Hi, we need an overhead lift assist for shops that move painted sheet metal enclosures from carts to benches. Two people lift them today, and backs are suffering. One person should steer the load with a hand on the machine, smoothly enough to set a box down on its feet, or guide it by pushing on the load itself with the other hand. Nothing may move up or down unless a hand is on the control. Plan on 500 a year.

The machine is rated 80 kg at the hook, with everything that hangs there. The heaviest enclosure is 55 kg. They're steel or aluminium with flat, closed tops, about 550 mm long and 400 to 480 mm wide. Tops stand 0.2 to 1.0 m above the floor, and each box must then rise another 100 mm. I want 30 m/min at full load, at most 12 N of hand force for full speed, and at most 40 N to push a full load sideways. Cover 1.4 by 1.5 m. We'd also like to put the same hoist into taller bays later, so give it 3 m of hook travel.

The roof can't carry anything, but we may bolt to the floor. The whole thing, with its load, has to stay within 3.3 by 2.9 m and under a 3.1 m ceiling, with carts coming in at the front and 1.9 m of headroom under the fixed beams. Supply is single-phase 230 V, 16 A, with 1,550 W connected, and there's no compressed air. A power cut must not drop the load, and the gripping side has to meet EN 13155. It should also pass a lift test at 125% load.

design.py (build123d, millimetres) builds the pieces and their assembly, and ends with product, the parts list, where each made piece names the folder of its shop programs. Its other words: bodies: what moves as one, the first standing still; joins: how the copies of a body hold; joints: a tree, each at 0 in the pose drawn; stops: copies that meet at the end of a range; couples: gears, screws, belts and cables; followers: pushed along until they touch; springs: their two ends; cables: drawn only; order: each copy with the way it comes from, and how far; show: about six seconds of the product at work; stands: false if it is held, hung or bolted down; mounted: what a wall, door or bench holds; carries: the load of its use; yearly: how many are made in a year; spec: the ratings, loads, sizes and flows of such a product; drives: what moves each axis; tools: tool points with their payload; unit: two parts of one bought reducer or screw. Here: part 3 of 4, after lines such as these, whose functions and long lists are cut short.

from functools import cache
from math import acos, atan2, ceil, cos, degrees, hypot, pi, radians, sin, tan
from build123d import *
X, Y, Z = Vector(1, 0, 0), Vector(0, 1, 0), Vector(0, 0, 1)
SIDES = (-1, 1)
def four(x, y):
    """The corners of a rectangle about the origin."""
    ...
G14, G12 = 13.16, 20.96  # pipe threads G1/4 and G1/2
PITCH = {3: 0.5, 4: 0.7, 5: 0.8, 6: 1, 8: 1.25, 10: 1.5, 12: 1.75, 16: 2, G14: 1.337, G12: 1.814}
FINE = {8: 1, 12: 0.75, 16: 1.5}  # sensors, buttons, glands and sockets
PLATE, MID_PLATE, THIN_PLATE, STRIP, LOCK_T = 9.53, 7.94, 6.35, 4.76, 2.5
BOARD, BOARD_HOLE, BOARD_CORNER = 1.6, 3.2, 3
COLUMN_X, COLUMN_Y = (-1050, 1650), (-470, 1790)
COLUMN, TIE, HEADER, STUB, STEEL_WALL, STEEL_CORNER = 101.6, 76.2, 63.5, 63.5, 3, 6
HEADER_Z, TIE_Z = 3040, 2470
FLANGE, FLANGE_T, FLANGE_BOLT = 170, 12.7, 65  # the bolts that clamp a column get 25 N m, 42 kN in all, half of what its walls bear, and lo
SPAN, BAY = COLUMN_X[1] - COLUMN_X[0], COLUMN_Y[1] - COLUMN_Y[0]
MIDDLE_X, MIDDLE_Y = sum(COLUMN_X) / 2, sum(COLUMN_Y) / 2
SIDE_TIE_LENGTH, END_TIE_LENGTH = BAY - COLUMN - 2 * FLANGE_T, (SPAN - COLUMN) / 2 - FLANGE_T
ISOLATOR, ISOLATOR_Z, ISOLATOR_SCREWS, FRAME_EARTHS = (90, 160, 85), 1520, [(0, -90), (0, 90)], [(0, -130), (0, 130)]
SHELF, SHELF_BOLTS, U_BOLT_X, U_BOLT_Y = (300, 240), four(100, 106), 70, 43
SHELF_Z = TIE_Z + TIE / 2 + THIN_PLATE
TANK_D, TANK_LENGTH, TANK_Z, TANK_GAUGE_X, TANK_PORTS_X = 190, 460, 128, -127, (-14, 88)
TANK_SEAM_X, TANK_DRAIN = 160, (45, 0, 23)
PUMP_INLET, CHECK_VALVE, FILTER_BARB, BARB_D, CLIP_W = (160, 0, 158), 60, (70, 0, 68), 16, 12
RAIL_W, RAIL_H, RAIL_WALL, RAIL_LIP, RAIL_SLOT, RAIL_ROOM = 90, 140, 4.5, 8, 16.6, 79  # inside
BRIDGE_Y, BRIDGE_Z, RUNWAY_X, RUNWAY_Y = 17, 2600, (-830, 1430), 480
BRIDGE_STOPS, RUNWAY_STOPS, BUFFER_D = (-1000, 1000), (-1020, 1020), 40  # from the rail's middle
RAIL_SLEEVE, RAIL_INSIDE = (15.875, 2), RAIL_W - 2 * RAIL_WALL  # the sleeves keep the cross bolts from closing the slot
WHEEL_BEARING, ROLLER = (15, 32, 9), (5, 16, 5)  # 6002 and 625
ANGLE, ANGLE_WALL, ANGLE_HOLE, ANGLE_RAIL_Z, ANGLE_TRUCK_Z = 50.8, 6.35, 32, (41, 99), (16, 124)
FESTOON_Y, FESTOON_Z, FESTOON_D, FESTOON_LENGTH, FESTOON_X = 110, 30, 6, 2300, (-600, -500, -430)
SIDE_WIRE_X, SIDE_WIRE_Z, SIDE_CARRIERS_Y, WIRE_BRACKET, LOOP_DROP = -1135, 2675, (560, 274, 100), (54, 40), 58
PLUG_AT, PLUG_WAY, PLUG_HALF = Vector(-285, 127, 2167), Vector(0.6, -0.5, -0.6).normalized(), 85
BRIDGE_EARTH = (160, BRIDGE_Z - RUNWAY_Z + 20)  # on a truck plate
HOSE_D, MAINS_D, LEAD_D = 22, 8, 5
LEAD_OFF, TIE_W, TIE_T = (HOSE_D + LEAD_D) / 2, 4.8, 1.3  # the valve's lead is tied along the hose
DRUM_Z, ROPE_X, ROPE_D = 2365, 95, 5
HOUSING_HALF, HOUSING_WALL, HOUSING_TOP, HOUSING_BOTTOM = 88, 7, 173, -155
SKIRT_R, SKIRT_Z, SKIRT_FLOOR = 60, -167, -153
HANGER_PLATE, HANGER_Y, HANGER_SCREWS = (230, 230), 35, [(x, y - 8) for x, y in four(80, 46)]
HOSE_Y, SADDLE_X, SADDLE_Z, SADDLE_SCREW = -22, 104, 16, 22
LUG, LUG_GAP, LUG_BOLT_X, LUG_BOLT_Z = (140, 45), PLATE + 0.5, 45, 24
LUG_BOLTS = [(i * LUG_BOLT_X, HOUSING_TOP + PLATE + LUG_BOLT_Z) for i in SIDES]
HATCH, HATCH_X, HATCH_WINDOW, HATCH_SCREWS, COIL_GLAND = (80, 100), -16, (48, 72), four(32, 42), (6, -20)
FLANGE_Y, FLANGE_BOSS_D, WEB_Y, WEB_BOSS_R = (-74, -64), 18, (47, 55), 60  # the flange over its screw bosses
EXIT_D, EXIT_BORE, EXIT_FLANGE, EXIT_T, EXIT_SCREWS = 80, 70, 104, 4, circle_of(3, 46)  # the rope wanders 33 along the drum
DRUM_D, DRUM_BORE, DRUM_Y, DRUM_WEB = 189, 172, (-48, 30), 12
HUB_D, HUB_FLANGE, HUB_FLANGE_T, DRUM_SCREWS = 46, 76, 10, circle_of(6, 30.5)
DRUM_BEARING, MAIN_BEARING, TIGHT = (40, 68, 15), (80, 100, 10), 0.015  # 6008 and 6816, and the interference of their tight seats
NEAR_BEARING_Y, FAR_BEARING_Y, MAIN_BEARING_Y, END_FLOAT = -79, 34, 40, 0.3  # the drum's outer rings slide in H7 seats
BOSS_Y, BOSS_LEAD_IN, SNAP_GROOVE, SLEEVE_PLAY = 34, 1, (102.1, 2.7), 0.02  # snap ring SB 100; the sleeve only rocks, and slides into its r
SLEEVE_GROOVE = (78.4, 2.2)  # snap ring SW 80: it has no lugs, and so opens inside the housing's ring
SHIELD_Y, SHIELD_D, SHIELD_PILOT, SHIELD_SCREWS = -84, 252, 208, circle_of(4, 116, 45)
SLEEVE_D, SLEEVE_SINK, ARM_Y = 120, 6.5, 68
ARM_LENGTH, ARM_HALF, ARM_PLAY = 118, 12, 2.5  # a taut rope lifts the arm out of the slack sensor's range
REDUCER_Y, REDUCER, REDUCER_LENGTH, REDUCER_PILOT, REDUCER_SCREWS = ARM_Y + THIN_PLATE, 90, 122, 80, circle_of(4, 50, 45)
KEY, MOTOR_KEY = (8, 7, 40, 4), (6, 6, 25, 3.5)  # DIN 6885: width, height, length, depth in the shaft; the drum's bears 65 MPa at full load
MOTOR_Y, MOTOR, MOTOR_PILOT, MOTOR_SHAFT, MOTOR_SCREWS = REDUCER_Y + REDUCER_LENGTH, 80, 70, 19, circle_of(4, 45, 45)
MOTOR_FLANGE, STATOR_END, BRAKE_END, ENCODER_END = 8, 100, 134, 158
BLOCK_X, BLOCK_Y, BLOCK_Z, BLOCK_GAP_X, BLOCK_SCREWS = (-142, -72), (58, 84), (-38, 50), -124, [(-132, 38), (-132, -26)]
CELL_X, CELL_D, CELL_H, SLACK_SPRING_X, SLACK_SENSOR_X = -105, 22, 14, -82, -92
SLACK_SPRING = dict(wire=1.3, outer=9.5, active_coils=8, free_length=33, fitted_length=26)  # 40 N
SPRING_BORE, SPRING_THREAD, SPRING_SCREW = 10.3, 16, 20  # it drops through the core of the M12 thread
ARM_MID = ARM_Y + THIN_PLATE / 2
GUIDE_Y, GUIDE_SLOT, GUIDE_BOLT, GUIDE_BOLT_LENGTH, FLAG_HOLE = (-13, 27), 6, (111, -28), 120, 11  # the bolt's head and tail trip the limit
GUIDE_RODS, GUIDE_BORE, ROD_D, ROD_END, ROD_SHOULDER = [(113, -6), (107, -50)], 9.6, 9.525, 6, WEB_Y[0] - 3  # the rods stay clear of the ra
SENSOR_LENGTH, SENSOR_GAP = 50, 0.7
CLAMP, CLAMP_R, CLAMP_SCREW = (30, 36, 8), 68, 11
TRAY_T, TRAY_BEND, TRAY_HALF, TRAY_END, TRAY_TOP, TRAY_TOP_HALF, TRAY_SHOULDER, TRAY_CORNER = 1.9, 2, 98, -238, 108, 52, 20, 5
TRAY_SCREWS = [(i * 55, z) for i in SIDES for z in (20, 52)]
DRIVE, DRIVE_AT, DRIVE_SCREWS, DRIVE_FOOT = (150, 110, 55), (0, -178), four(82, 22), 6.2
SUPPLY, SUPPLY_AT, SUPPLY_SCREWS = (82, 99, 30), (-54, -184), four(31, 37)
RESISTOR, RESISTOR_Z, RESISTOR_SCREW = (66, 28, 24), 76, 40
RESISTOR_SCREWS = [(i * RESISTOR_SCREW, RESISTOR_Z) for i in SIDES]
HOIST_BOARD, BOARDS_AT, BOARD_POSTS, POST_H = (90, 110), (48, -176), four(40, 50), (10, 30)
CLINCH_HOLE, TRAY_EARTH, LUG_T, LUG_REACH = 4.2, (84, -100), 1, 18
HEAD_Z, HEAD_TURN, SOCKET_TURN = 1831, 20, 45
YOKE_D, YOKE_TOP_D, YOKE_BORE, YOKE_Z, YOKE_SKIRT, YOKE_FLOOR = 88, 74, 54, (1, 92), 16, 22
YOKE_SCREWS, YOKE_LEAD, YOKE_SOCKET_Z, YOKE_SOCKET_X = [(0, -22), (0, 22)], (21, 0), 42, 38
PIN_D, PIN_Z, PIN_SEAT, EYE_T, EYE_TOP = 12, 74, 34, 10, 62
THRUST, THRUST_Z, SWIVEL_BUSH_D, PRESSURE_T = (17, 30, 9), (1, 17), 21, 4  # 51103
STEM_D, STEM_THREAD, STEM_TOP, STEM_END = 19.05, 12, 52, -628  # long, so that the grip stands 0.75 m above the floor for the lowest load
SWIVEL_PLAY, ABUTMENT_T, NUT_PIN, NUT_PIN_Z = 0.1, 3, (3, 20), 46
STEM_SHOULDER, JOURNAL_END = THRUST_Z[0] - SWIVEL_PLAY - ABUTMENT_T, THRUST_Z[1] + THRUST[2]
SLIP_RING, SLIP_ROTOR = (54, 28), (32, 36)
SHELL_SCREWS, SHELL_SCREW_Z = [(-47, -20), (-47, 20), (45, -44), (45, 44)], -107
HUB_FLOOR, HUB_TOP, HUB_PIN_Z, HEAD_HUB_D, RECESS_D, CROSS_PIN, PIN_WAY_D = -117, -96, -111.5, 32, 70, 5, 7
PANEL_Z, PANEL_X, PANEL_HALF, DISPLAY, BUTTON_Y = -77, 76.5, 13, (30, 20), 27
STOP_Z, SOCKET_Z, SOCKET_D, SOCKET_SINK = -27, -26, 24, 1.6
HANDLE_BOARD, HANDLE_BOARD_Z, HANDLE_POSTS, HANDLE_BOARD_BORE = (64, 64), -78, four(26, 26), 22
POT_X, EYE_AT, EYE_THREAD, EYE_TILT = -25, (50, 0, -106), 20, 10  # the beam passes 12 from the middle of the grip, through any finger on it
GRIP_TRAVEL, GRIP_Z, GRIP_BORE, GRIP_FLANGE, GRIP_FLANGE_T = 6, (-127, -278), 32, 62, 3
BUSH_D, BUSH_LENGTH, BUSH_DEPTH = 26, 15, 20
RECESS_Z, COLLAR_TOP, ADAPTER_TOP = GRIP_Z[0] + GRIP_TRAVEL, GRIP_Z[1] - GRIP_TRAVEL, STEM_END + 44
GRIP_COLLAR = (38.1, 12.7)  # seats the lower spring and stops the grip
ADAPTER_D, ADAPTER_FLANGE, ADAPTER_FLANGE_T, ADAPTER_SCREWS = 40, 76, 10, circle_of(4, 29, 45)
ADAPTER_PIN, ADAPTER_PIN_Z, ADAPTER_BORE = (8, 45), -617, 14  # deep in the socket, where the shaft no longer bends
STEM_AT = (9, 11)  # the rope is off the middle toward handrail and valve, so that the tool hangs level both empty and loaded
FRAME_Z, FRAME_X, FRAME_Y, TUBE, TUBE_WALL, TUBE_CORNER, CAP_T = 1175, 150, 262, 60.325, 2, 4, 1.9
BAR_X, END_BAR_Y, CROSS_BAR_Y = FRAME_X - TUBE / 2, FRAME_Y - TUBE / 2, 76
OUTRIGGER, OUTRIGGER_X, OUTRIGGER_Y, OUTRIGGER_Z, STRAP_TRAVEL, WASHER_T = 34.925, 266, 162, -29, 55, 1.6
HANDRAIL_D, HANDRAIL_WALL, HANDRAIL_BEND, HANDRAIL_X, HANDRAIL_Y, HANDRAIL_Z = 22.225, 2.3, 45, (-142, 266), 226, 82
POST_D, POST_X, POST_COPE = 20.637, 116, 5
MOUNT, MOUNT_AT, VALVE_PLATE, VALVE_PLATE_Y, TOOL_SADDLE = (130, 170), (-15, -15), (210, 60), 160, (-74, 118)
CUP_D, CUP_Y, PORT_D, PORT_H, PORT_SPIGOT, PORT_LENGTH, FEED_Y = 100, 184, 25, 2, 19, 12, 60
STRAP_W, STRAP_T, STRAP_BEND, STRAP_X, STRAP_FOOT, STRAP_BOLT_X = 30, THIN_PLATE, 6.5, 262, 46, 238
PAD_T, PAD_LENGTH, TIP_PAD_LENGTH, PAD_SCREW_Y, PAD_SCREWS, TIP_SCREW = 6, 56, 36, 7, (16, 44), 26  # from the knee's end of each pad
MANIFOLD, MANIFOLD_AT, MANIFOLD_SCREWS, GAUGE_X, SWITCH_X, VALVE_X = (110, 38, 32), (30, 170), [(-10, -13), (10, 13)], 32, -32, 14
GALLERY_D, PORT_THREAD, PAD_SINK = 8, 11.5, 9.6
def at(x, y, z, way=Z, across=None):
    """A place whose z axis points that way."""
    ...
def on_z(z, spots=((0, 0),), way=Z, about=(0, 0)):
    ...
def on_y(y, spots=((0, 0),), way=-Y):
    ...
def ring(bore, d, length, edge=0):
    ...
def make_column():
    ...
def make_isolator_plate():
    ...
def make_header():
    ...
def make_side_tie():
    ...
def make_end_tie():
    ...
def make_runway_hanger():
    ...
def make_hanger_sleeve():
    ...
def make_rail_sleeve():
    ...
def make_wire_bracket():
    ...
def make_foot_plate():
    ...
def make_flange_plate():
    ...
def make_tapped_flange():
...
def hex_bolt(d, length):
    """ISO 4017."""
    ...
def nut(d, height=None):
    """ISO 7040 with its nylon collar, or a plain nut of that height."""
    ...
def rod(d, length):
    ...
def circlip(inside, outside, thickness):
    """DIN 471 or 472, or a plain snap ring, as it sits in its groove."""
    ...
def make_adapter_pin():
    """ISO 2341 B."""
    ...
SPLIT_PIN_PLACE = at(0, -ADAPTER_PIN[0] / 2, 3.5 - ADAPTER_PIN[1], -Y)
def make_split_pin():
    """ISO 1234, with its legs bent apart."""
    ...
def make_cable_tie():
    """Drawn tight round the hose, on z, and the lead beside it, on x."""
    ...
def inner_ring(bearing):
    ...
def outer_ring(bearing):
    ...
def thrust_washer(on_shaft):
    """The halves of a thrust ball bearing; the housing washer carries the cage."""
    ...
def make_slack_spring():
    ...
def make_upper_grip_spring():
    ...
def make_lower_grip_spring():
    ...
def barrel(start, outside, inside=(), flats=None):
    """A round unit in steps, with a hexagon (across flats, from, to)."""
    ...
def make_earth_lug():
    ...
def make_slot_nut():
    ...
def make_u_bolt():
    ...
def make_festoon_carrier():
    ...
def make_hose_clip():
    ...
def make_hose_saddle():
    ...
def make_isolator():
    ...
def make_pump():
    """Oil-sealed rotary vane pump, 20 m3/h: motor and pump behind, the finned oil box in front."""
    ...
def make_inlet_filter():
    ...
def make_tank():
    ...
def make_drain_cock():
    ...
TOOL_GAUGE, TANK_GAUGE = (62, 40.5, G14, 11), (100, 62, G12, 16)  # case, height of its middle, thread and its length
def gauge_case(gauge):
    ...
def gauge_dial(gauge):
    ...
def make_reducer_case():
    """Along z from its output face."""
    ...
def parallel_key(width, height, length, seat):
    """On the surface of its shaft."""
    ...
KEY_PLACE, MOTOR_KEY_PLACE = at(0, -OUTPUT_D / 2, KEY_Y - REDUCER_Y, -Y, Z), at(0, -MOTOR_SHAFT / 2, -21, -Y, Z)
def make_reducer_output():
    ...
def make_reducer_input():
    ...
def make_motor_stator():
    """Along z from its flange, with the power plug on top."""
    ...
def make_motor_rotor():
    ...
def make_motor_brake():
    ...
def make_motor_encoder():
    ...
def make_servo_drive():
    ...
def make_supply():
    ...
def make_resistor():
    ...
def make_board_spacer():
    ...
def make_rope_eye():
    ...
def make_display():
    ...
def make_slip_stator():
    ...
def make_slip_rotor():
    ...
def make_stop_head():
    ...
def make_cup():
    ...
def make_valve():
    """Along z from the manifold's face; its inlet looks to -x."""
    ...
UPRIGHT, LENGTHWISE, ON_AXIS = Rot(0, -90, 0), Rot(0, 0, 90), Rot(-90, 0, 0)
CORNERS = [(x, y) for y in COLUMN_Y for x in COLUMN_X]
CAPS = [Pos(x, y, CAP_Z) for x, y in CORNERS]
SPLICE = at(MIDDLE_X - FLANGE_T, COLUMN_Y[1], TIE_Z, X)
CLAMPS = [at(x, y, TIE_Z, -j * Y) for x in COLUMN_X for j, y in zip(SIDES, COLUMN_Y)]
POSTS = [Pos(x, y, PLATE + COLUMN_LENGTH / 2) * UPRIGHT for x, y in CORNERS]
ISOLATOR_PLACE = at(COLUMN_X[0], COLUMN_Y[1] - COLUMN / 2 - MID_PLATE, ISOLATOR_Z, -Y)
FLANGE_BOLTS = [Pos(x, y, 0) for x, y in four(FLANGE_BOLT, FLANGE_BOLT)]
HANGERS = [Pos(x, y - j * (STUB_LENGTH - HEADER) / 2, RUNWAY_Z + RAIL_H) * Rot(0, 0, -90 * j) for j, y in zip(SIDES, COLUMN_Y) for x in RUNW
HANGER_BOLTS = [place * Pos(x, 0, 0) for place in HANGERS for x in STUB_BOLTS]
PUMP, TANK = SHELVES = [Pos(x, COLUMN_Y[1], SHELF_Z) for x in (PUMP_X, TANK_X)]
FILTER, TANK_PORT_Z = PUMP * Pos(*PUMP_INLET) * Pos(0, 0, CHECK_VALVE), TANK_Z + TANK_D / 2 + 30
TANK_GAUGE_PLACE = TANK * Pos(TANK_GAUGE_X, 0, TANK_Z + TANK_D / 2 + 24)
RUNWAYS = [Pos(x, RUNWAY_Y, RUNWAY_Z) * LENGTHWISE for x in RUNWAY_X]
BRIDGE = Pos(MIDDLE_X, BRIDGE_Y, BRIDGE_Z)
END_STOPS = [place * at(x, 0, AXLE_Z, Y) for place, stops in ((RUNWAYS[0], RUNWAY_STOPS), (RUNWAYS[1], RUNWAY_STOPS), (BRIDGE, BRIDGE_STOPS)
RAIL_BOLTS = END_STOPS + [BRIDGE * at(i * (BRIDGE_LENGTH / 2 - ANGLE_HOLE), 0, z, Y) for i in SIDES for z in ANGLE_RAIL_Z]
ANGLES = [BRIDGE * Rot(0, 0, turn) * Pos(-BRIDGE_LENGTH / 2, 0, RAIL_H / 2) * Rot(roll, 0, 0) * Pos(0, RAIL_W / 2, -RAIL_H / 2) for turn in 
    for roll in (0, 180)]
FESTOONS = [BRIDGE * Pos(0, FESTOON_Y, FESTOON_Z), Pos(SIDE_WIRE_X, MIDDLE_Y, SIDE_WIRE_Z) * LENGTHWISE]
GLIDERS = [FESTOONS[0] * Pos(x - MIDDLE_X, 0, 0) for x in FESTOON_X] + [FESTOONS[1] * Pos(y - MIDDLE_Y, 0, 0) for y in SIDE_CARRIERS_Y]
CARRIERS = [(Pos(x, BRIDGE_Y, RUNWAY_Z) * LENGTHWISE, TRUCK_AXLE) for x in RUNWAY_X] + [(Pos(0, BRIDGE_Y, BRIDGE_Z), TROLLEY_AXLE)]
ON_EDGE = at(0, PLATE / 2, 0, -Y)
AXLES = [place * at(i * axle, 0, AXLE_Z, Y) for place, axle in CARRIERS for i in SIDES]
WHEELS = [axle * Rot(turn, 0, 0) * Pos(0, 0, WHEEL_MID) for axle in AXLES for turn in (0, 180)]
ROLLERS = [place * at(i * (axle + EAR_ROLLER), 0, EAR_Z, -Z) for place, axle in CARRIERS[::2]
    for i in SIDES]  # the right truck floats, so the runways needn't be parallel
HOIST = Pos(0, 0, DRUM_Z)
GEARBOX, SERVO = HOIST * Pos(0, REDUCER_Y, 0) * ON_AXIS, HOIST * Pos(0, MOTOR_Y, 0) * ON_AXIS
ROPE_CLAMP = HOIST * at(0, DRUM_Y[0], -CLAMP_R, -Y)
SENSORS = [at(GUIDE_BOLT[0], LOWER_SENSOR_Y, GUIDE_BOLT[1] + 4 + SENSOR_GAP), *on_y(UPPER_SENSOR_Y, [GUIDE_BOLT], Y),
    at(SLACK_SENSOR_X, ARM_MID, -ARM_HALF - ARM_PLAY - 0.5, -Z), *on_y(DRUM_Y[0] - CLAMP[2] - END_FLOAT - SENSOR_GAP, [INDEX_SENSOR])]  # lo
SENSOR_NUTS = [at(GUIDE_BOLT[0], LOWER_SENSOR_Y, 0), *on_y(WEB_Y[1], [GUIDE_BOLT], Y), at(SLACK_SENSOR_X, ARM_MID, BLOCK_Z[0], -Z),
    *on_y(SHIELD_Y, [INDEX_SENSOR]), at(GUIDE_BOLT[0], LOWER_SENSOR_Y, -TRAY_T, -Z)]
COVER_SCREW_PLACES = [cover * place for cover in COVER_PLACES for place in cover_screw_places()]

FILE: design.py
EARTHS = [ISOLATOR_PLACE * Pos(*FRAME_EARTHS[0]), HOIST * Pos(*TRAY_EARTH) * Rot(0, 0, -90), ISOLATOR_PLACE * Pos(*FRAME_EARTHS[1]) * Rot(0, 0, 90),
    CARRIERS[0][0] * ON_EDGE * at(*BRIDGE_EARTH, 0, -Z)]
BOARD_Z = (-POST_H[0], -POST_H[0] - BOARD - POST_H[1])
HANDLE = Pos(ROPE_X, 0, HEAD_Z)
YOKE, HEAD = HANDLE * Rot(0, 0, SOCKET_TURN), HANDLE * Rot(0, 0, HEAD_TURN)
ROPE_PIN = YOKE * at(0, 0, PIN_Z, Y)
THRUSTS = [HANDLE * at(0, 0, THRUST_Z[0] + THRUST[2], -Z), HANDLE * Pos(0, 0, THRUST_Z[1])]
TOOL_PIN = HEAD * at(0, ADAPTER_D / 2, ADAPTER_PIN_Z, Y)
TOOL = Pos(ROPE_X - STEM_AT[0], -STEM_AT[1], FRAME_Z)
SADDLES = [*(HOIST * Pos(i * SADDLE_X, HOSE_Y, HOUSING_TOP + PLATE) for i in SIDES), TOOL * Pos(*TOOL_SADDLE, THIN_PLATE)]
ARMS = [TOOL * Rot(0, 0, turn) * Pos(0, j * OUTRIGGER_Y, OUTRIGGER_Z) for turn in (0, 180) for j in SIDES]
STRAPS = [arm * Pos(STRAP_X, 0, -OUTRIGGER / 2) for arm in ARMS]
CUP_PORTS, FEED_PORTS = on_z(-TUBE, four(BAR_X, CUP_Y), -Z), on_z(0, [(i * BAR_X, FEED_Y) for i in SIDES])
CUPS = [TOOL * Pos(x, y, -TUBE - PORT_H) for x, y in four(BAR_X, CUP_Y)]
BLOCK = TOOL * Pos(*MANIFOLD_AT, THIN_PLATE)
VALVE = BLOCK * at(VALVE_X, -MANIFOLD[1] / 2, MANIFOLD[2] / 2, -Y)
BARBS = [FILTER * at(*FILTER_BARB, X), *(TANK * Pos(x, 0, TANK_PORT_Z) for x in TANK_PORTS_X), VALVE * at(-105, 0, 33, -X)]
TOOL_GAUGE_PLACE = BLOCK * Pos(GAUGE_X, 0, MANIFOLD[2]) * Rot(0, 0, 90)
PUSH_INS = [BLOCK * at(i * MANIFOLD[0] / 2, 0, MANIFOLD[2] / 2, i * X) for i in SIDES] + [TOOL * port * Pos(0, 0, PORT_H) for port in FEED_PORTS]


def cable(d, finish, *runs, bend=4):
    """A cable along runs (body, frame, corners); each corner is rounded to so many diameters."""
    corners = [(body, (frame * Pos(*p)).position) for body, frame, points in runs for p in points]
    ways = [(b - a).normalized() for (_, a), (_, b) in zip(corners, corners[1:])]
    cuts = [0, *(bend * d * tan(radians(u.get_angle(v)) / 2) for u, v in zip(ways, ways[1:])), 0]
    room = [min(1, (b - a).length / max(p + q, 1e-6)) for (_, a), (_, b), p, q in zip(corners, corners[1:], cuts, cuts[1:])]
    through = [(*corners[0], ways[0])]
    for k, (body, corner) in enumerate(corners[1:-1], 1):
        cut = cuts[k] * min(room[k - 1], room[k])
        for spot, way in ((corner - ways[k - 1] * cut, ways[k - 1]), (corner + ways[k] * cut, ways[k])):
            if (spot - through[-1][1]).length > 1:
                through.append((body, spot, way))
    if (corners[-1][1] - through[-1][1]).length > 1:
        through.append((*corners[-1], ways[-1]))
    return {"d": d, "finish": finish, "through": [[body, [round(v, 2) for v in spot], [round(v, 4) for v in way]] for body, spot, way in through]}


def along_hose(through, side):
    """A body and a place for each point of a hose: z runs along it, and x stays on one side of it without twist."""
    places, last = [], Vector(through[0][2])
    for body, spot, way in through:
        way = Vector(way)
        if last.get_angle(way) > 0.1:
            side = side.rotate(Axis((0, 0, 0), last.cross(way)), last.get_angle(way))
        places.append((body, at(*spot, way, side)))
        last = way
    return places


# Hose and lead are 3.5 m long from the hoist's roof to the frame's saddle, and the floor takes 2.35. The spare loop lies beside the stem, not round it.
HOSE_DROP = [  # a corner over the frame; there the lead's turn about the hose, and its distance
    ((94, -11, 1190), 180, LEAD_OFF), ((94, -12, 1135), 115, 18), ((94, -14, 1092), 48, 22), ((94, -17, 1050), 0, 32), ((94, -27, 990), 50, 23),
    ((94, -39, 925), 110, LEAD_OFF), ((90, -52, 860), 170, 27), ((84, -65, 800), 215, 36), ((57, -68, 712), 270, LEAD_OFF), ((22, -66, 650), 315, 18)]
HOSE_LOOP = [(-11, -66, 587), (-79, -126, 447), (-79, -126, 147), (-150, -196, 12), (76, -197, 14), (219, -43, 20), (109, 53, 10), (20, -51, 32), (-137, -108, 23), (-22, -232, 70),
    (118, -107, 89), (178, 33, 72), (38, 102, 111), (-57, 101, 96), (-174, 267, 38), (-288, 247, 44)]
HOSE_FALL = cable(HOSE_D, "#b9b4a8 plastic", *(("hoist" if k < 5 else "yoke", TOOL, [row[0]]) for k, row in enumerate(HOSE_DROP)),
    ("yoke", TOOL, HOSE_LOOP[:1]), ("handle", TOOL, HOSE_LOOP[1:]), ("handle", BARBS[3], [(0, 0, 211), (0, 0, 0)]), bend=3.2)
ALONG_HOSE = along_hose(HOSE_FALL["through"], -Y)


def on_hose(spot, turn=0):
    body, place = min(ALONG_HOSE, key=lambda pair: (pair[1].position - TOOL.position - Vector(spot)).length)
    return body, place * Rot(0, 0, turn)


TIES = [on_hose(spot, turn) for spot, turn, off in HOSE_DROP if off == LEAD_OFF] + [on_hose(spot) for spot in
    ((-79, -126, 426), (100, -170, 15), (175, -90, 18), (25, -190, 76), (145, -40, 81))]


def put(piece, places, frame=Location(), lift=0):
    """Copies of a piece at places within a frame, each lifted along its own z."""
    return [frame * place * Pos(0, 0, lift) * piece for place in places]


if __name__ == "__main__":
    flange_plate, gland = make_flange_plate(), barrel(-8, [(16, 0), (15.2, 5.5), (21, 22), (16, 25)], [(10, 25)], (19, 0, 3.5))
    socket = barrel(-8, [(16, 0), (SOCKET_D - 1, 2), (12, 5)])
    assembly = Compound(children=[
        *put(make_foot_plate(), on_z(0, CORNERS)),  # Foot plate
        *put(make_column(), POSTS),  # Column
        ISOLATOR_PLACE * Pos(0, 0, -MID_PLATE) * make_isolator_plate(),  # Isolator plate-1
        ISOLATOR_PLACE * make_isolator(),  # Isolator-1
        *put(cap_screw(5, 12), on_z(5, ISOLATOR_SCREWS), ISOLATOR_PLACE),  # Isolator screw
        *put(make_tapped_flange(), [*CAPS, *(clamp * Pos(0, 0, COLUMN / 2) for clamp in CLAMPS), SPLICE]),  # Tapped flange
        *put(flange_plate, [*CAPS, *(clamp * Pos(0, 0, -COLUMN / 2 - 2 * FLANGE_T) for clamp in CLAMPS), SPLICE], lift=FLANGE_T),  # Flange plate
        *put(make_header(), on_z(HEADER_Z, [(MIDDLE_X, y) for y in COLUMN_Y])),  # Header
        *put(make_runway_hanger(), HANGERS, lift=STUB / 2),  # Runway hanger
        *put(make_hanger_sleeve(), HANGER_BOLTS, lift=STEEL_WALL),  # Hanger sleeve
        *put(make_side_tie(), [Pos(x, MIDDLE_Y, TIE_Z) * LENGTHWISE for x in COLUMN_X]),  # Side tie
        *put(make_end_tie(), on_z(TIE_Z, [(MIDDLE_X + i * (END_TIE_LENGTH / 2 + FLANGE_T), COLUMN_Y[1]) for i in SIDES])),  # End tie
        *put(cap_screw(12, 25), [place * bolt for place in (*CAPS, SPLICE) for bolt in FLANGE_BOLTS], lift=2 * FLANGE_T),  # Flange screw
        *put(hex_bolt(12, 150), [clamp * Rot(180, 0, 0) * bolt for clamp in CLAMPS for bolt in FLANGE_BOLTS], lift=COLUMN / 2 + FLANGE_T),  # Tie bolt
        *put(nut(12), [clamp * bolt for clamp in CLAMPS for bolt in FLANGE_BOLTS], lift=COLUMN / 2 + FLANGE_T),  # Tie nut
        *put(make_runway(), RUNWAYS),  # Runway
        *put(make_slot_nut(), HANGER_BOLTS, lift=-RAIL_LIP - 12),  # Slot nut
        *put(hex_bolt(12, 85), HANGER_BOLTS, lift=STUB),  # Runway bolt
        *put(make_shelf(), SHELVES, lift=-THIN_PLATE),  # Shelf
        *put(make_u_bolt(), [shelf * Pos(i * U_BOLT_X, 0, TIE_Z - SHELF_Z) for shelf in SHELVES for i in SIDES]),  # U bolt
        *put(nut(8), [shelf * place for shelf in SHELVES for place in on_z(0, four(U_BOLT_X, U_BOLT_Y))]),  # U bolt nut
        PUMP * make_pump(),  # Vacuum pump-1
        PUMP * Pos(*PUMP_INLET) * barrel(-14, [(G12, 0), (28, CHECK_VALVE), (G12, CHECK_VALVE + 14)], flats=(30, 8, 52)),  # Check valve-1
        FILTER * make_inlet_filter(),  # Inlet filter-1
        TANK * make_tank(),  # Vacuum tank-1
        TANK * at(*TANK_DRAIN, -Z, -X) * make_drain_cock(),  # Drain cock-1
        TANK_GAUGE_PLACE * gauge_case(TANK_GAUGE),  # Tank gauge-1
        TANK_GAUGE_PLACE * gauge_dial(TANK_GAUGE),  # Tank gauge dial-1
        *put(cap_screw(8, 25), [shelf * place for shelf in SHELVES for place in on_z(6, SHELF_BOLTS)]),  # Shelf screw
        *put(nut(8), [shelf * place for shelf in SHELVES for place in on_z(-THIN_PLATE, SHELF_BOLTS, -Z)]),  # Shelf nut

        BRIDGE * make_bridge_rail(),  # Bridge rail-1
        *put(make_rail_sleeve(), RAIL_BOLTS, lift=-RAIL_INSIDE / 2),  # Rail sleeve
        *put(ring(RAIL_SLEEVE[0], BUFFER_D, RAIL_INSIDE - 1, 2), END_STOPS, lift=0.5 - RAIL_INSIDE / 2),  # Buffer
        *put(hex_bolt(10, 120), RAIL_BOLTS[6:], lift=RAIL_W / 2 + ANGLE_WALL),  # Angle bolt
        *put(hex_bolt(10, 110), END_STOPS, lift=RAIL_W / 2),  # Stop bolt
        *put(nut(10), [place * at(0, 0, -RAIL_W / 2 - ANGLE_WALL * (k > 5), -Z) for k, place in enumerate(RAIL_BOLTS)]),  # Rail nut
        *put(make_bridge_angle(), ANGLES),  # Bridge angle
        *put(make_truck_plate(), [place * ON_EDGE for place, _ in CARRIERS[:2]]),  # Truck plate
        *put(cap_screw(10, 30), [angle * at(ANGLE_WALL, ANGLE_HOLE, z, X) for angle in ANGLES for z in ANGLE_TRUCK_Z]),  # Truck screw
        *put(nut(10), [angle * at(-PLATE, ANGLE_HOLE, z, -X) for angle in ANGLES for z in ANGLE_TRUCK_Z]),  # Truck nut
        *put(make_wire_bracket(), [at(COLUMN_X[0] - (COLUMN + WIRE_BRACKET[0]) / 2, y, SIDE_WIRE_Z, Y) for y in COLUMN_Y], lift=-PLATE / 2),  # Wire bracket
        *put(rod(FESTOON_D, FESTOON_LENGTH), [wire * at(-FESTOON_LENGTH / 2, 0, 0, X) for wire in FESTOONS]),  # Festoon wire
        *put(nut(6), [wire * at(i * (BAY + PLATE) / 2, 0, 0, i * X) for wire in FESTOONS for i in SIDES]),  # Festoon nut
        *put(make_festoon_carrier(), GLIDERS),  # Festoon carrier
        CARRIERS[2][0] * ON_EDGE * make_trolley_plate(),  # Trolley plate-1
        *put(make_axle(), AXLES),  # Axle
        *put(make_wheel(), WHEELS),  # Wheel
        *put(inner_ring(WHEEL_BEARING), WHEELS, lift=-WHEEL_BEARING[2] / 2),  # Wheel bearing inner ring
        *put(outer_ring(WHEEL_BEARING), WHEELS, lift=-WHEEL_BEARING[2] / 2),  # Wheel bearing outer ring
        *put(circlip(14.3, 19, 1), WHEELS, lift=WHEEL_BEARING[2] / 2 + 0.05),  # Wheel circlip
        *put(circlip(27.3, 33.7, 1.2), WHEELS, lift=WHEEL_BEARING[2] / 2 + 0.05),  # Bore circlip
        *put(circlip(19, 23.2, 1.2), AXLES, lift=-PLATE / 2 - 1.45),  # Axle circlip
        *put(ring(5.1, 8, 1), ROLLERS),  # Roller shim
        *put(ring(*ROLLER, 0.3), ROLLERS, lift=1),  # Guide roller
        *put(cap_screw(5, 16), ROLLERS, lift=1 + ROLLER[2]),  # Roller screw

        HOIST * Pos(0, HANGER_Y, HOUSING_TOP) * make_hanger_plate(),  # Hanger plate-1
        *put(make_hanger_lug(), [at(0, BRIDGE_Y + y, HOUSING_TOP + PLATE, -Y) for y in (-LUG_GAP / 2, LUG_GAP / 2 + MID_PLATE)], HOIST),  # Hanger lug
        *put(hex_bolt(12, 45), on_y(BRIDGE_Y - LUG_GAP / 2 - MID_PLATE, LUG_BOLTS), HOIST),  # Hanger bolt
        *put(nut(12), on_y(BRIDGE_Y + LUG_GAP / 2 + MID_PLATE, LUG_BOLTS, Y), HOIST),  # Hanger nut
        *put(ring(10.7, 16.6, LOCK_T), on_z(HOUSING_TOP + PLATE, HANGER_SCREWS), HOIST),  # Hanger washer
        *put(cap_screw(10, 30), on_z(HOUSING_TOP + PLATE, HANGER_SCREWS), HOIST, LOCK_T),  # Hanger screw
        *put(make_hose_saddle(), SADDLES),  # Hose saddle
        *put(button_screw(6, 10), [saddle * Pos(0, SADDLE_SCREW, 2) for saddle in SADDLES]),  # Saddle screw
        HOIST * make_centre_housing(),  # Centre housing-1
        HOIST * COVER_PLACES[0] * make_short_cover(),  # Short cover-1
        HOIST * COVER_PLACES[1] * make_long_cover(),  # Long cover-1
        *put(button_screw(4, 12), COVER_SCREW_PLACES, HOIST),  # Cover screw
        HOIST * Pos(HATCH_X, 0, HOUSING_BOTTOM - STRIP) * make_hatch(),  # Hatch-1
        HOIST * Pos(ROPE_X, 0, SKIRT_FLOOR) * make_exit_ring(),  # Exit ring-1
        *put(button_screw(4, 12), on_z(HOUSING_BOTTOM - STRIP, HATCH_SCREWS, -Z, (HATCH_X, 0)) + on_z(SKIRT_FLOOR - EXIT_T, EXIT_SCREWS, -Z, (ROPE_X, 0)), HOIST),  # Floor screw
        *put(gland, [*GLAND_PLACES, *on_z(HOUSING_BOTTOM - STRIP, [COIL_GLAND], -Z, (HATCH_X, 0))], HOIST),  # Gland
        at(*PLUG_AT, PLUG_WAY) * barrel(-PLUG_HALF, [(26, -60), (48, -12), (56, 12), (48, 60), (26, PLUG_HALF)], [(MAINS_D, PLUG_HALF)]),  # Mains plug-1

        HOIST * at(0, MAIN_BEARING_Y, 0, Y) * outer_ring(MAIN_BEARING),  # Main bearing outer ring-1

        HOIST * at(0, MAIN_BEARING_Y, 0, Y) * inner_ring(MAIN_BEARING),  # Main bearing inner ring-1
        HOIST * at(0, MAIN_BEARING_Y - 0.05, 0, -Y) * circlip(95.3, SNAP_GROOVE[0], 2.5),  # Snap ring-1
        HOIST * make_drive_sleeve(),  # Drive sleeve-1
        HOIST * at(0, MAIN_BEARING_Y - 0.05, 0, -Y) * circlip(SLEEVE_GROOVE[0], 84, 2),  # Sleeve circlip-1
        HOIST * at(0, REDUCER_Y, 0, -Y) * make_torque_arm(),  # Torque arm-1
        GEARBOX * make_reducer_case(),  # Reducer case-1
        GEARBOX * make_reducer_output(),  # Reducer output-1
        GEARBOX * make_reducer_input(),  # Reducer input-1
        GEARBOX * KEY_PLACE * parallel_key(*KEY),  # Key-1
        SERVO * MOTOR_KEY_PLACE * parallel_key(*MOTOR_KEY),  # Motor key-1
        *put(cap_screw(6, 25), on_y(WEB_Y[1] + 1 + SLEEVE_SINK, REDUCER_SCREWS), HOIST),  # Reducer screw
        SERVO * make_motor_stator(),  # Motor stator-1
        SERVO * make_motor_rotor(),  # Motor rotor-1
        SERVO * make_motor_brake(),  # Motor brake-1
        SERVO * make_motor_encoder(),  # Motor encoder-1
        *put(cap_screw(5, 20), on_z(MOTOR_FLANGE, MOTOR_SCREWS), SERVO),  # Motor screw
        *put(outer_ring(DRUM_BEARING), [at(0, y, 0, Y) for y in (NEAR_BEARING_Y, FAR_BEARING_Y)], HOIST),  # Drum bearing outer ring
        *put(inner_ring(DRUM_BEARING), [at(0, y, 0, Y) for y in (NEAR_BEARING_Y, FAR_BEARING_Y)], HOIST),  # Drum bearing inner ring
        HOIST * make_drum_shaft(),  # Drum shaft-1
        HOIST * ON_AXIS * make_drum(),  # Drum-1
        *put(cap_screw(6, 20), on_y(DRUM_Y[0], DRUM_SCREWS), HOIST),  # Drum screw
        ROPE_CLAMP * make_rope_clamp(),  # Rope clamp-1
        *put(button_screw(6, 20), on_z(CLAMP[2], [(0, j * CLAMP_SCREW) for j in SIDES]), ROPE_CLAMP),  # Clamp screw
        HOIST * make_end_shield(),  # End shield-1
        *put(cap_screw(6, 20), on_y(SHIELD_Y, SHIELD_SCREWS), HOIST),  # Shield screw
        HOIST * make_drum_guard(),  # Drum guard-1
        *put(button_screw(4, 8), GUARD_SCREW_PLACES, HOIST),  # Guard screw
        *put(make_guide_rod(), [Pos(x, 0, z) for x, z in GUIDE_RODS], HOIST),  # Guide rod
        *put(circlip(4, 9, 0.7), on_y(SHIELD_Y - 0.1, GUIDE_RODS), HOIST),  # Rod clip
        HOIST * make_guide_gate(),  # Guide gate-1
        HOIST * make_guide_follower(),  # Guide follower-1
        *put(hex_bolt(8, GUIDE_BOLT_LENGTH), on_y(GUIDE_Y[1], [GUIDE_BOLT], Y), HOIST),  # Guide screw
        *put(nut(8), on_y(GUIDE_Y[0], [GUIDE_BOLT]), HOIST),  # Guide nut
        HOIST * make_sensor_block(),  # Sensor block-1
        *put(cap_screw(6, 35), on_y(BLOCK_Y[1], BLOCK_SCREWS, Y), HOIST),  # Block screw
        HOIST * Pos(CELL_X, ARM_MID, ARM_HALF) * barrel(0, [(5, 2), (CELL_D, CELL_H), (6, CELL_H + 10)]),  # Load cell-1
        HOIST * Pos(SLACK_SPRING_X, ARM_MID, ARM_HALF) * make_slack_spring(),  # Slack spring-1
        HOIST * Pos(SLACK_SPRING_X, ARM_MID, ARM_HALF + SLACK_SPRING["fitted_length"] + SPRING_SCREW) * set_screw(12, SPRING_SCREW),  # Spring screw-1
        HOIST * Pos(SLACK_SPRING_X, ARM_MID, BLOCK_Z[1]) * nut(12, 6),  # Spring nut-1
        *put(rod(8, SENSOR_LENGTH), SENSORS, HOIST),  # Proximity sensor
        *put(nut(8, 4), SENSOR_NUTS, HOIST),  # Sensor nut

        HOIST * make_tray(),  # Tray-1
        *put(cap_screw(5, 12), on_y(SHIELD_Y - TRAY_T, TRAY_SCREWS), HOIST),  # Tray screw
        HOIST * Pos(*DRIVE_AT, 0) * make_servo_drive(),  # Servo drive-1
        *put(rod(4, 15), on_z(-TRAY_T, DRIVE_SCREWS, Z, DRIVE_AT), HOIST),  # Clinch stud
        *put(nut(4), on_z(DRIVE_FOOT, DRIVE_SCREWS, Z, DRIVE_AT), HOIST),  # Drive nut
        *put(ring(5.3, 10, LUG_T), EARTHS),  # Earth lock washer
        *put(make_earth_lug(), EARTHS, lift=LUG_T),  # Earth lug
        *put(cap_screw(5, 8), [EARTHS[0], *EARTHS[2:]], lift=2 * LUG_T),  # Frame earth screw
        EARTHS[1] * Pos(0, 0, 2 * LUG_T) * cap_screw(5, 12),  # Tray earth screw-1
        EARTHS[1] * at(0, 0, -TRAY_T, -Z) * nut(5),  # Earth nut-1
        HOIST * at(0, SHIELD_Y - TRAY_T, RESISTOR_Z, -Y) * make_resistor(),  # Braking resistor-1
        *put(cap_screw(4, 12), on_y(SHIELD_Y - TRAY_T - 3, RESISTOR_SCREWS), HOIST),  # Resistor screw
        HOIST * Pos(*SUPPLY_AT, -TRAY_T) * make_supply(),  # Power supply-1
        *put(button_screw(3, 4), on_z(0, SUPPLY_SCREWS, Z, SUPPLY_AT), HOIST),  # Supply screw
        *put(ring(3, CLINCH_HOLE, POST_H[0]), on_z(0, BOARD_POSTS, -Z, BOARDS_AT), HOIST),  # Clinch standoff
        HOIST * at(*BOARDS_AT, BOARD_Z[0], -Z) * make_power_board(),  # Power board-1
        *put(make_board_spacer(), on_z(BOARD_Z[0] - BOARD, BOARD_POSTS, -Z, BOARDS_AT), HOIST),  # Board spacer
        HOIST * at(*BOARDS_AT, BOARD_Z[1], -Z) * make_control_board(),  # Control board-1
        *put(button_screw(3, 6), [HOIST * place for place in on_z(BOARD_Z[1], BOARD_POSTS, -Z, BOARDS_AT)] + [HEAD * place for place in on_z(HANDLE_BOARD_Z, HANDLE_POSTS)], lift=BOARD),  # Board screw

        YOKE * make_swivel_yoke(),  # Swivel yoke-1
        ROPE_PIN * make_rope_pin(),  # Rope pin-1
        ROPE_PIN * Pos(0, 0, PIN_SEAT + 0.15) * circlip(11.5, 16, 1),  # Pin circlip-1
        YOKE * Pos(0, 0, PIN_Z) * make_rope_eye(),  # Rope eye-1
        *put(make_eye_spacer(), [Rot(turn, 0, 0) for turn in (0, 180)], ROPE_PIN, EYE_T / 2),  # Eye spacer
        YOKE * Pos(0, 0, THRUST_Z[0] + THRUST[2]) * make_swivel_bush(),  # Swivel bush-1
        *put(thrust_washer(False), THRUSTS),  # Thrust housing washer
        *put(thrust_washer(True), THRUSTS),  # Thrust shaft washer
        HEAD * Pos(0, 0, STEM_SHOULDER) * ring(*THRUST[:2], ABUTMENT_T),  # Abutment washer-1
        HEAD * Pos(0, 0, JOURNAL_END) * make_pressure_plate(),  # Pressure plate-1
        HEAD * Pos(0, 0, JOURNAL_END + PRESSURE_T) * nut(STEM_THREAD),  # Shaft nut-1
        HEAD * NUT_PIN_PLACE * Pos(0, 0, -NUT_PIN[1]) * ring(1.8, *NUT_PIN),  # Nut pin-1
        YOKE * Pos(0, 0, YOKE_Z[0]) * make_slip_stator(),  # Slip ring stator-1
        HEAD * Pos(0, 0, YOKE_Z[0]) * make_slip_rotor(),  # Slip ring rotor-1
        HEAD * at(-STEM_D / 2 - 6, 0, YOKE_Z[0] + 4 - SLIP_ROTOR[1], -X) * set_screw(4, 6),  # Rotor screw-1
        *put(cap_screw(4, 30), on_z(YOKE_FLOOR, YOKE_SCREWS), YOKE),  # Slip ring screw
        *put(socket, [YOKE * at(YOKE_SOCKET_X, 0, YOKE_SOCKET_Z, X), HEAD * SOCKET_PLACE]),  # Socket
        HEAD * make_main_shaft(),  # Main shaft-1
        HEAD * make_upper_shell(),  # Upper shell-1
        HEAD * make_lower_shell(),  # Lower shell-1
        HEAD * make_bumper_band(),  # Bumper band-1
        *put(cap_screw(4, 16), on_z(SHELL_SCREW_Z, SHELL_SCREWS, -Z), HEAD),  # Shell screw
        HEAD * at(0, -14, HUB_PIN_Z, Y) * ring(3, CROSS_PIN, 28),  # Hub pin-1
        HEAD * STOP_PLACE * barrel(-24, [(14, -9), (16, 0), (22, 2)]),  # Stop button-1
        HEAD * STOP_PLACE * make_stop_head(),  # Stop button head-1
        HEAD * at(PANEL_X, 0, PANEL_Z, X) * make_display(),  # Display-1
        *put(barrel(-18, [(10, -8), (12, 0), (14, 2), (9, 5)]), BUTTON_PLACES, HEAD),  # Push button
        HEAD * Pos(0, 0, HANDLE_BOARD_Z) * make_handle_board(),  # Handle board-1
        HEAD * EYE_PLACE * barrel(-EYE_THREAD, [(8, 0), (11, 12)]),  # Hand sensor-1
        HEAD * Pos(POT_X, 0, HUB_FLOOR) * barrel(RECESS_Z - HUB_FLOOR + 0.2, [(8, 0), (12, 30)], [(3.1, 24)]),  # Grip sensor-1
        HEAD * Pos(POT_X, 0, GRIP_Z[0]) * rod(3, 26),  # Grip sensor plunger-1
        HEAD * make_grip_sleeve(),  # Grip sleeve-1
        HEAD * make_grip(),  # Grip-1
        *put(make_grip_bush(), [at(0, 0, GRIP_Z[0] - BUSH_DEPTH, -Z), at(0, 0, GRIP_Z[1] + BUSH_DEPTH)], HEAD),  # Grip bush
        HEAD * at(0, 0, RECESS_Z, -Z) * make_upper_grip_spring(),  # Upper grip spring-1
        HEAD * Pos(0, 0, COLLAR_TOP) * make_lower_grip_spring(),  # Lower grip spring-1
        HEAD * at(0, 0, COLLAR_TOP, -Z) * ring(STEM_D, *GRIP_COLLAR, 0.5),  # Grip collar-1
        HEAD * make_tool_adapter(),  # Tool adapter-1
        TOOL_PIN * make_adapter_pin(),  # Adapter pin-1
        TOOL_PIN * SPLIT_PIN_PLACE * make_split_pin(),  # Split pin-1
        *put(ring(8.7, 13.5, LOCK_T), on_z(FRAME_Z - HEAD_Z, ADAPTER_SCREWS, -Z), HEAD),  # Adapter washer
        *put(cap_screw(8, 20), on_z(FRAME_Z - HEAD_Z, ADAPTER_SCREWS, -Z), HEAD, LOCK_T),  # Adapter screw

        *put(make_long_bar(), [Pos(i * BAR_X, 0, -TUBE / 2) * LENGTHWISE for i in SIDES], TOOL),  # Long bar
        *put(make_end_bar(), on_z(-TUBE / 2, [(0, j * END_BAR_Y) for j in SIDES]), TOOL),  # End bar
        *put(make_cross_bar(), on_z(-TUBE / 2, [(0, j * CROSS_BAR_Y) for j in SIDES]), TOOL),  # Cross bar
        *put(make_bar_cap(), [at(i * (FRAME_X - CAP_T), j * END_BAR_Y, -TUBE / 2, i * X) for i in SIDES for j in SIDES], TOOL),  # Bar cap
        *put(make_outrigger(), [arm * Pos(OUTRIGGER_MID, 0, 0) for arm in ARMS]),  # Outrigger
        *put(make_outrigger_cap(), [arm * at(OUTRIGGER_X, 0, 0, X) for arm in ARMS]),  # Outrigger cap
        *put(make_outrigger_sleeve(), [arm * Pos(STRAP_BOLT_X, 0, TUBE_WALL - OUTRIGGER / 2) for arm in ARMS]),  # Outrigger sleeve
        *put(make_handrail_post(), on_z(0, four(POST_X, HANDRAIL_Y)), TOOL),  # Handrail post
        TOOL * Pos(0, 0, HANDRAIL_Z) * make_handrail(),  # Handrail-1
        *put(make_handrail_cap(), [at(HANDRAIL_X[0], j * HANDRAIL_Y, HANDRAIL_Z, -X) for j in SIDES], TOOL),  # Handrail cap
        TOOL * Pos(*MOUNT_AT) * make_mounting_plate(),  # Mounting plate-1
        TOOL * Pos(0, VALVE_PLATE_Y, 0) * make_valve_plate(),  # Valve plate-1
        *put(make_port(), CUP_PORTS + FEED_PORTS, TOOL),  # Port
        *put(barrel(-16, [(12, 0), (G14, 9.5)], [(6, 9.5)], (17, -6, 0)), CUPS),  # Cup fitting
        *put(make_cup(), CUPS),  # Suction cup
        *put(make_strap(), STRAPS),  # Strap
        *put(ring(8.4, 16, WASHER_T), [arm * Pos(STRAP_BOLT_X, 0, OUTRIGGER / 2) for arm in ARMS]),  # Strap washer
        *put(cap_screw(8, 55), [arm * Pos(STRAP_BOLT_X, 0, OUTRIGGER / 2) for arm in ARMS], lift=WASHER_T),  # Strap screw
        *put(nut(8), [arm * at(STRAP_BOLT_X, 0, -OUTRIGGER / 2 - STRAP_T, -Z) for arm in ARMS]),  # Strap nut
        *put(make_strap_pad(), [strap * PAD_PLACE for strap in STRAPS]),  # Strap pad
        *put(make_tip_pad(), [strap * TIP_PLACE for strap in STRAPS]),  # Tip pad
        *put(sunk_screw(4, 12), [strap * place for strap in STRAPS for place in PAD_SCREW_PLACES], lift=PAD_T - PAD_SINK / 2 + 1.12 * 4),  # Pad screw
        BLOCK * make_manifold(),  # Manifold-1
        *put(cap_screw(5, 40), on_z(MANIFOLD[2], MANIFOLD_SCREWS), BLOCK),  # Manifold screw
        VALVE * make_valve(),  # Vacuum valve-1
        VALVE * at(-20, 0, 33, -X) * barrel(-10, [(G14, 0), (17, 6), (22, 62), (BARB_D, 85)], [(8, 85)]),  # Vacuum filter-1
        *put(make_hose_clip(), BARBS, lift=-CLIP_W),  # Hose clip
        *put(make_cable_tie(), [place for _, place in TIES]),  # Cable tie
        TOOL_GAUGE_PLACE * gauge_case(TOOL_GAUGE),  # Tool gauge-1
        TOOL_GAUGE_PLACE * gauge_dial(TOOL_GAUGE),  # Tool gauge dial-1
        BLOCK * Pos(SWITCH_X, 0, MANIFOLD[2]) * barrel(-10, [(G14, 6), (28, 42)], [(3, 2)], (17, 0, 6)),  # Vacuum switch-1
        *put(barrel(-8, [(G14, 6), (15, 20)], [(6, 4), (8, 20)], (17, 0, 6)), PUSH_INS),  # Push in fitting
    ])


# ---------------------------------------------------------------- the product

def one(*names):
    return [f"{name}-1" for name in names]


def some(name, first, last=None):
    return [f"{name}-{k}" for k in range(first, (last or first) + 1)]


def each(count, *names):
    return [copy for name in names for copy in some(name, 1, count)]


def point(frame, *xyz):
    return [round(v, 3) for v in (frame * Pos(*xyz)).position] if xyz else point(frame, 0, 0, 0)


def heading(frame, way=Z):
    return [round(v, 6) for v in (frame * Pos(*way)).position - frame.position]


def made(material, finish, *names):
    return {name: {"folder": name.lower().replace(" ", "_"), "material": material, "finish": finish} for name in names}


def bought(name, material, finish, grams, *threads):
    return {"bought": name, "material": material, "finish": finish, "grams": grams, **({"threads": [t for group in threads for t in group]} if threads else {})}


def threaded(male, d, depth, places=(Location(),), pitch=None):
    """Threads that run from each place along its -z."""
    return [{"male": male, "d": d, "pitch": pitch or PITCH[d], "from": point(place), "to": point(place, 0, 0, -depth)} for place in places]


def unit(name, material, **parts):
    return {part.replace("_", " "): bought(name, material, *rest) for part, rest in parts.items()}


BLUE, ORANGE, YELLOW, GREY = "#1d3a75 paint", "#ec6a26 paint", "#d9b517 paint", "#6c7072 paint"
STEEL, ALUMINIUM = "mild steel S235", "aluminium 6061-T6"
PIECES = {
    **made(STEEL, BLUE, "Foot plate", "Column", "Isolator plate", "Tapped flange", "Flange plate", "Header", "Runway hanger", "Hanger sleeve",
        "Wire bracket", "Side tie", "End tie"),
    **made(STEEL, YELLOW, "Long bar", "End bar", "Cross bar", "Bar cap", "Outrigger", "Outrigger cap",
           "Handrail post", "Handrail", "Handrail cap", "Mounting plate", "Valve plate", "Port"),
    **made(STEEL, "zinc steel", "Shelf", "Rail sleeve", "Bridge angle", "Truck plate", "Trolley plate", "Hanger plate", "Hanger lug", "Hatch",
        "Torque arm", "Rope clamp", "Strap", "Outrigger sleeve"),
    **made("steel C45", "blackened steel", "Axle", "Drive sleeve", "Drum shaft", "Swivel yoke", "Pressure plate", "Tool adapter"),
    **made("alloy steel 42CrMo4", "blackened steel", "Rope pin", "Main shaft"),
    **made("stainless steel 304", "stainless steel", "Guide rod", "Slack spring", "Upper grip spring", "Lower grip spring"),
    **made("galvanised steel DX51D", "zinc steel", "Tray"),
    **made("aluminium 6063-T6", "aluminium", "Runway", "Bridge rail"),
    **made(ALUMINIUM, "aluminium", "Drum", "End shield", "Sensor block", "Grip sleeve"),
    **made(ALUMINIUM, "black anodised aluminium", "Manifold"),
    **made("aluminium 5052-H32", "aluminium", "Drum guard"),
    **made("aluminium A356", ORANGE, "Centre housing", "Upper shell", "Lower shell"),
    **made("ABS V0", "#35373c plastic", "Short cover", "Long cover"),
    **made("acetal (POM)", "black plastic", "Exit ring", "Eye spacer"),
    **made("acetal (POM)", "white plastic", "Wheel", "Guide gate", "Guide follower"),
    **made("phenolic laminate", "#6b4a1e plastic", "Strap pad", "Tip pad"),
    **made("phosphor bronze", "bronze", "Swivel bush", "Grip bush"),
    **made("rubber NBR", "black rubber", "Bumper band", "Grip"),
    **made("FR4", "green plastic", "Power board", "Control board", "Handle board"),
    **{name: {"bought": size} for name, size in {
        "Runway bolt": "ISO4017 M12x85", "U bolt nut": "ISO7040 M8",
        "Shelf screw": "ISO4762 M8x25",
        "Isolator screw": "ISO4762 M5x12", "Angle bolt": "ISO4017 M10x120", "Stop bolt": "ISO4017 M10x110", "Rail nut": "ISO7040 M10",
        "Truck screw": "ISO4762 M10x30",
        "Festoon nut": "ISO7040 M6", "Guide roller": "BEARING 625", "Roller screw": "ISO4762 M5x16", "Wheel bearing inner ring": "BEARING 6002",
        "Wheel bearing outer ring": "BEARING 6002",
        "Hanger bolt": "ISO4017 M12x45", "Hanger nut": "ISO7040 M12", "Hanger screw": "ISO4762 M10x30", "Floor screw": "ISO7380 M4x12", "Gland": "GLAND M16",
        "Reducer screw": "ISO4762 M6x25", "Motor screw": "ISO4762 M5x20", "Drum screw": "ISO4762 M6x20", "Clamp screw": "ISO7380 M6x20",
        "Shield screw": "ISO4762 M6x20",
        "Guard screw": "ISO7380 M4x8", "Guide screw": "ISO4017 M8x120", "Guide nut": "ISO7040 M8", "Block screw": "ISO4762 M6x35",
        "Spring screw": "ISO4026 M12x20", "Spring nut": "ISO4035 M12", "Rod clip": "DIN6799 4", "Abutment washer": "ISO7089 M16",
        "Sensor nut": "ISO4035 M8x1", "Tray screw": "ISO4762 M5x12", "Drive nut": "ISO10511 M4", "Resistor screw": "ISO4762 M4x12",
        "Supply screw": "ISO7380 M3x4",
        "Clinch standoff": "STANDOFF M3x10", "Board screw": "ISO7380 M3x6", "Shaft nut": "ISO7040 M12", "Rotor screw": "ISO4026 M4x6",
        "Slip ring screw": "ISO4762 M4x30",
        "Shell screw": "ISO4762 M4x16", "Adapter screw": "ISO4762 M8x20", "Pad screw": "ISO10642 M4x12", "Manifold screw": "ISO4762 M5x40",
        "Frame earth screw": "ISO4762 M5x8", "Tray earth screw": "ISO4762 M5x12", "Clinch stud": "STUD M4x15", "Saddle screw": "ISO7380 M6x10",
        "Shelf nut": "ISO7040 M8", "Truck nut": "ISO7040 M10", "Strap nut": "ISO7040 M8", "Earth nut": "ISO7040 M5"}.items()},
    **{name: {"bought": size, "finish": "blackened steel"} for name, size in {
        "Cover screw": "ISO7380 M4x12", "Strap screw": "ISO4762 M8x55", "Strap washer": "ISO7089 M8", "Flange screw": "ISO4762 M12x25",
        "Tie bolt": "ISO4017 M12x150", "Tie nut": "ISO7040 M12"}.items()},
    "Slot nut": bought("slot nut M12 for a 14 slot", "steel", "zinc steel", 85, threaded(False, 12, -12)),
    "U bolt": bought("square U-bolt M8 for 76 tube", "steel", "zinc steel", 110,
        threaded(True, 8, 30, on_z(TIE / 2 + THIN_PLATE + 14, [(0, j * U_BOLT_Y) for j in SIDES]))),
    "Isolator": bought("enclosed isolator switch, 2 poles, 230 V, with 16 A 30 mA residual current breaker and four glands", "PC", "light grey plastic", 450),
    "Vacuum pump": bought("rotary vane vacuum pump 20 m3/h, 230 V 750 W, with thermal cut-out", "cast iron", GREY, 19000,
        threaded(False, G12, 16, [at(*PUMP_INLET)])),
    "Check valve": bought("vacuum check valve, G1/2 male at both ends", "brass", "brass", 190,
        threaded(True, G12, 14, [Location(), Pos(0, 0, CHECK_VALVE + 14)])),
    "Inlet filter": bought("vacuum inlet filter, G1/2 to 16 mm hose", "steel", "black paint", 460, threaded(False, G12, -16)),
    "Vacuum tank": bought("vacuum tank 10 l on feet, two 16 mm barbs", "steel", "#4f5354 paint", 6500,
        threaded(False, G12, 20, [at(TANK_GAUGE_X, 0, TANK_Z + TANK_D / 2 + 24)]), threaded(False, G14, 12, [at(*TANK_DRAIN, -Z)])),
    "Drain cock": bought("drain cock G1/4 with lever", "brass", "#b8322a paint", 45, threaded(True, G14, 9)),
    **unit("vacuum dial gauge, 100 case, G1/2", "steel", Tank_gauge=("black paint", 340, threaded(True, *TANK_GAUGE[2:])), Tank_gauge_dial=("white paint", 12)),
    **unit("vacuum dial gauge, 62 case, G1/4", "steel", Tool_gauge=("black paint", 115, threaded(True, *TOOL_GAUGE[2:])), Tool_gauge_dial=("white paint", 4)),
    "Buffer": bought("rubber end stop sleeve 40 x 16 x 80", "rubber", "black rubber", 110),
    "Festoon wire": bought("stainless tie rod 6 x 2300, M6 ends", "stainless steel 304", "stainless steel", 510,
        threaded(True, 6, 40, [at(0, 0, 0, -Z), at(0, 0, FESTOON_LENGTH)])),
    "Festoon carrier": bought("festoon carrier for 6 mm wire", "PA6", "#8e2222 plastic", 35),
    "Wheel circlip": bought("external circlip DIN 471 15 x 1", "spring steel", "blackened steel", 0.7),
    "Bore circlip": bought("internal circlip DIN 472 32 x 1.2", "spring steel", "blackened steel", 2.3),
    "Axle circlip": bought("external circlip DIN 471 20 x 1.2", "spring steel", "blackened steel", 1.3),
    "Sleeve circlip": bought("external snap ring SW 80, 2 thick", "spring steel", "blackened steel", 11),
    "Snap ring": bought("internal snap ring SB 100, 2.5 thick", "spring steel", "blackened steel", 20),
    "Pin circlip": bought("external circlip DIN 471 12 x 1", "spring steel", "blackened steel", 0.5),
    "Earth lock washer": bought("serrated lock washer DIN 6798 A 5.3", "spring steel", "zinc steel", 0.4),
    "Earth lug": bought("ring cable lug M5, 1.5 mm2", "copper", "nickel", 1),
    "Hanger washer": bought("wedge lock washer pair M10, 10.7 x 16.6 x 2.5", "steel", "zinc steel", 2.2),
    "Adapter washer": bought("wedge lock washer pair M8, 8.7 x 13.5 x 2.5", "steel", "zinc steel", 1.5),
    "Hose saddle": bought("one-hole saddle with rubber lining for 22 mm hose, M6", "steel", "zinc steel", 17),
    "Hose clip": bought("hose clip for a 22 mm hose on a 16 mm barb", "stainless steel 304", "stainless steel", 9),
    "Cable tie": bought("cable tie 4.8 x 200, cut to length", "PA6", "white plastic", 0.9),
    "Roller shim": bought("shim ring 5 x 8 x 1", "steel", "bright steel", 0.2),
    "Mains plug": bought("industrial plug and coupler 230 V 16 A, 2P+E", "PA6", "black plastic", 260),
    **unit("sealed ball bearing 6816-2RS, 80 x 100 x 10", "bearing steel", Main_bearing_outer_ring=("ground steel", 90),
        Main_bearing_inner_ring=("ground steel", 62)),
    **unit("sealed ball bearing 6008-2RS, 40 x 68 x 15", "bearing steel", Drum_bearing_outer_ring=("ground steel", 125),
        Drum_bearing_inner_ring=("ground steel", 65)),
    **unit("planetary reducer, 90 frame, two stages, 50:1, 130 N m, 260 N m peak, 25 shaft", "steel",
           Reducer_output=("bright steel", 1180), Reducer_input=("bright steel", 250),
           Reducer_case=("aluminium", 2650, threaded(False, 6, 15, on_z(0, REDUCER_SCREWS, -Z)), threaded(False, 5, 15, on_z(REDUCER_LENGTH, MOTOR_SCREWS)))),
    **unit("AC servo motor 230 V 750 W, 2.39 N m, 3000 rpm, with 24 V spring brake and 17 bit multi-turn absolute encoder without battery", "steel",
           Motor_stator=("black paint", 1700), Motor_rotor=("bright steel", 950), Motor_brake=("aluminium", 650), Motor_encoder=("black plastic", 120)),
    "Key": bought("parallel key DIN 6885 A 8 x 7 x 40", "steel C45", "bright steel", 17),
    "Motor key": bought("parallel key DIN 6885 A 6 x 6 x 25", "steel C45", "bright steel", 7),
    "Load cell": bought("compression load cell 3 kN, 22 mm, M6 stud", "stainless steel 304", "stainless steel", 38, threaded(True, 6, 10, on_z(CELL_H + 10))),
    "Proximity sensor": bought("inductive proximity switch M8 x 50, 2 mm range, 24 V, PNP, normally closed", "brass", "nickel", 16,
        threaded(True, 8, -SENSOR_LENGTH, pitch=FINE[8])),
    "Servo drive": bought("servo drive 230 V 750 W, 5 A, 15 A peak, RS-485, with soft start, two-channel STO, limit inputs and brake contact", "aluminium",
        "dark grey paint", 1100),
    "Braking resistor": bought("braking resistor 50 ohm 100 W in aluminium", "aluminium", "brass", 110),
    "Power supply": bought("switching supply 230 V to 24 V, 50 W, 2.2 A, in a metal case", "aluminium", "aluminium", 230,
        threaded(False, 3, 3, on_z(0, SUPPLY_SCREWS))),
    "Board spacer": bought("hexagon standoff M3 x 30, male and female", "brass", "brass", 6, threaded(True, 3, 6), threaded(False, 3, 8, on_z(POST_H[1]))),
    "Rope eye": bought("swaged eye terminal for 5 mm wire rope, 12 mm pin", "stainless steel 316", "stainless steel", 65),
    **unit("axial ball bearing 17 x 30 x 9 with retained cage", "bearing steel", Thrust_housing_washer=("ground steel", 16),
        Thrust_shaft_washer=("ground steel", 10)),
    **unit("through-bore slip ring 54 x 19.05, 8 ways, 24 V 2 A", "aluminium",
        Slip_ring_stator=("black plastic", 95, threaded(False, 4, 11, on_z(0, YOKE_SCREWS))),
           Slip_ring_rotor=("aluminium", 45, threaded(False, 4, 6.4, [at(-SLIP_ROTOR[0] / 2, 0, 4 - SLIP_ROTOR[1], -X)]))),
    "Socket": bought("low panel socket, 8 poles, 24 V 2 A, M16 x 1.5", "brass", "dark grey paint", 22, threaded(True, 16, 8, pitch=FINE[16])),
    "Hub pin": bought("spring pin ISO 8752 5 x 28", "spring steel", "blackened steel", 2.7),
    "Nut pin": bought("spring pin ISO 8752 3 x 20", "spring steel", "blackened steel", 0.7),
    "Grip collar": bought("one-piece clamp collar for a 19.05 shaft, 38.1 x 12.7", "steel", "blackened steel", 80),
    "Adapter pin": bought("clevis pin ISO 2341 B 8 x 45", "steel", "zinc steel", 21),
    "Split pin": bought("split pin ISO 1234 2 x 16", "steel", "zinc steel", 0.4),
    **unit("low emergency stop button 16 mm, 24 mm head, 2 NC, 24 V 1 A", "PA6", Stop_button=("black plastic", 10, threaded(True, 16, 9, pitch=FINE[16])),
        Stop_button_head=("red plastic", 4)),
    "Display": bought("panel OLED display 34 x 24, 5 V, with adhesive bezel", "PC", "black plastic", 9),
    "Push button": bought("panel push button 12 mm, momentary, raised, 24 V", "PA6", "black plastic", 5, threaded(True, 12, 8, pitch=FINE[12])),
    "Hand sensor": bought("diffuse photoelectric sensor M8, background suppressed beyond 120 mm, 24 V", "brass", "black plastic", 10,
        threaded(True, 8, EYE_THREAD, pitch=FINE[8])),
    **unit("linear potentiometer 10k, 15 mm, sprung plunger, M8", "stainless steel 304",
        Grip_sensor=("black plastic", 14, threaded(True, 8, 3.8, pitch=FINE[8])), Grip_sensor_plunger=("bright steel", 1.5)),
    "Cup fitting": bought("vacuum suction cup 100 mm, flat, nitrile, G1/4 male", "brass", "nickel", 26, threaded(True, G14, -9.5)),
    "Suction cup": bought("vacuum suction cup 100 mm, flat, nitrile, G1/4 male", "nitrile rubber", "black rubber", 53),
    "Vacuum valve": bought("bistable vacuum solenoid valve 3/2, G1/4, 24 V 5 W", "aluminium", "#1f5f9f paint", 280, threaded(True, G14, 10),
        threaded(False, G14, 12, [at(-20, 0, 33, -X)])),
    "Vacuum filter": bought("in-line vacuum filter with check valve, G1/4 to 16 mm hose", "aluminium", "black anodised aluminium", 65, threaded(True, G14, 10)),
    "Vacuum switch": bought("vacuum switch G1/4, 24 V, set to -0.8 bar", "PA6", "black plastic", 60, threaded(True, G14, 10)),
    "Push in fitting": bought("push-in fitting G1/4 for 8 mm tube", "brass", "nickel", 18, threaded(True, G14, 8)),
}
PIECES["Main shaft"]["threads"] = threaded(True, STEM_THREAD, STEM_TOP - JOURNAL_END - 2, on_z(STEM_TOP))
PIECES["Sensor block"]["threads"] = threaded(False, 8, -23, SENSORS[2:3], FINE[8])
for clip in ("Wheel circlip", "Bore circlip", "Axle circlip", "Sleeve circlip", "Snap ring", "Pin circlip", "Rod clip"):
    PIECES[clip]["flexible"] = True


def rollers(k):
    return [] if k == 1 else [some(name, k + 1, k + 2) for name in ("Roller shim", "Guide roller", "Roller screw")]
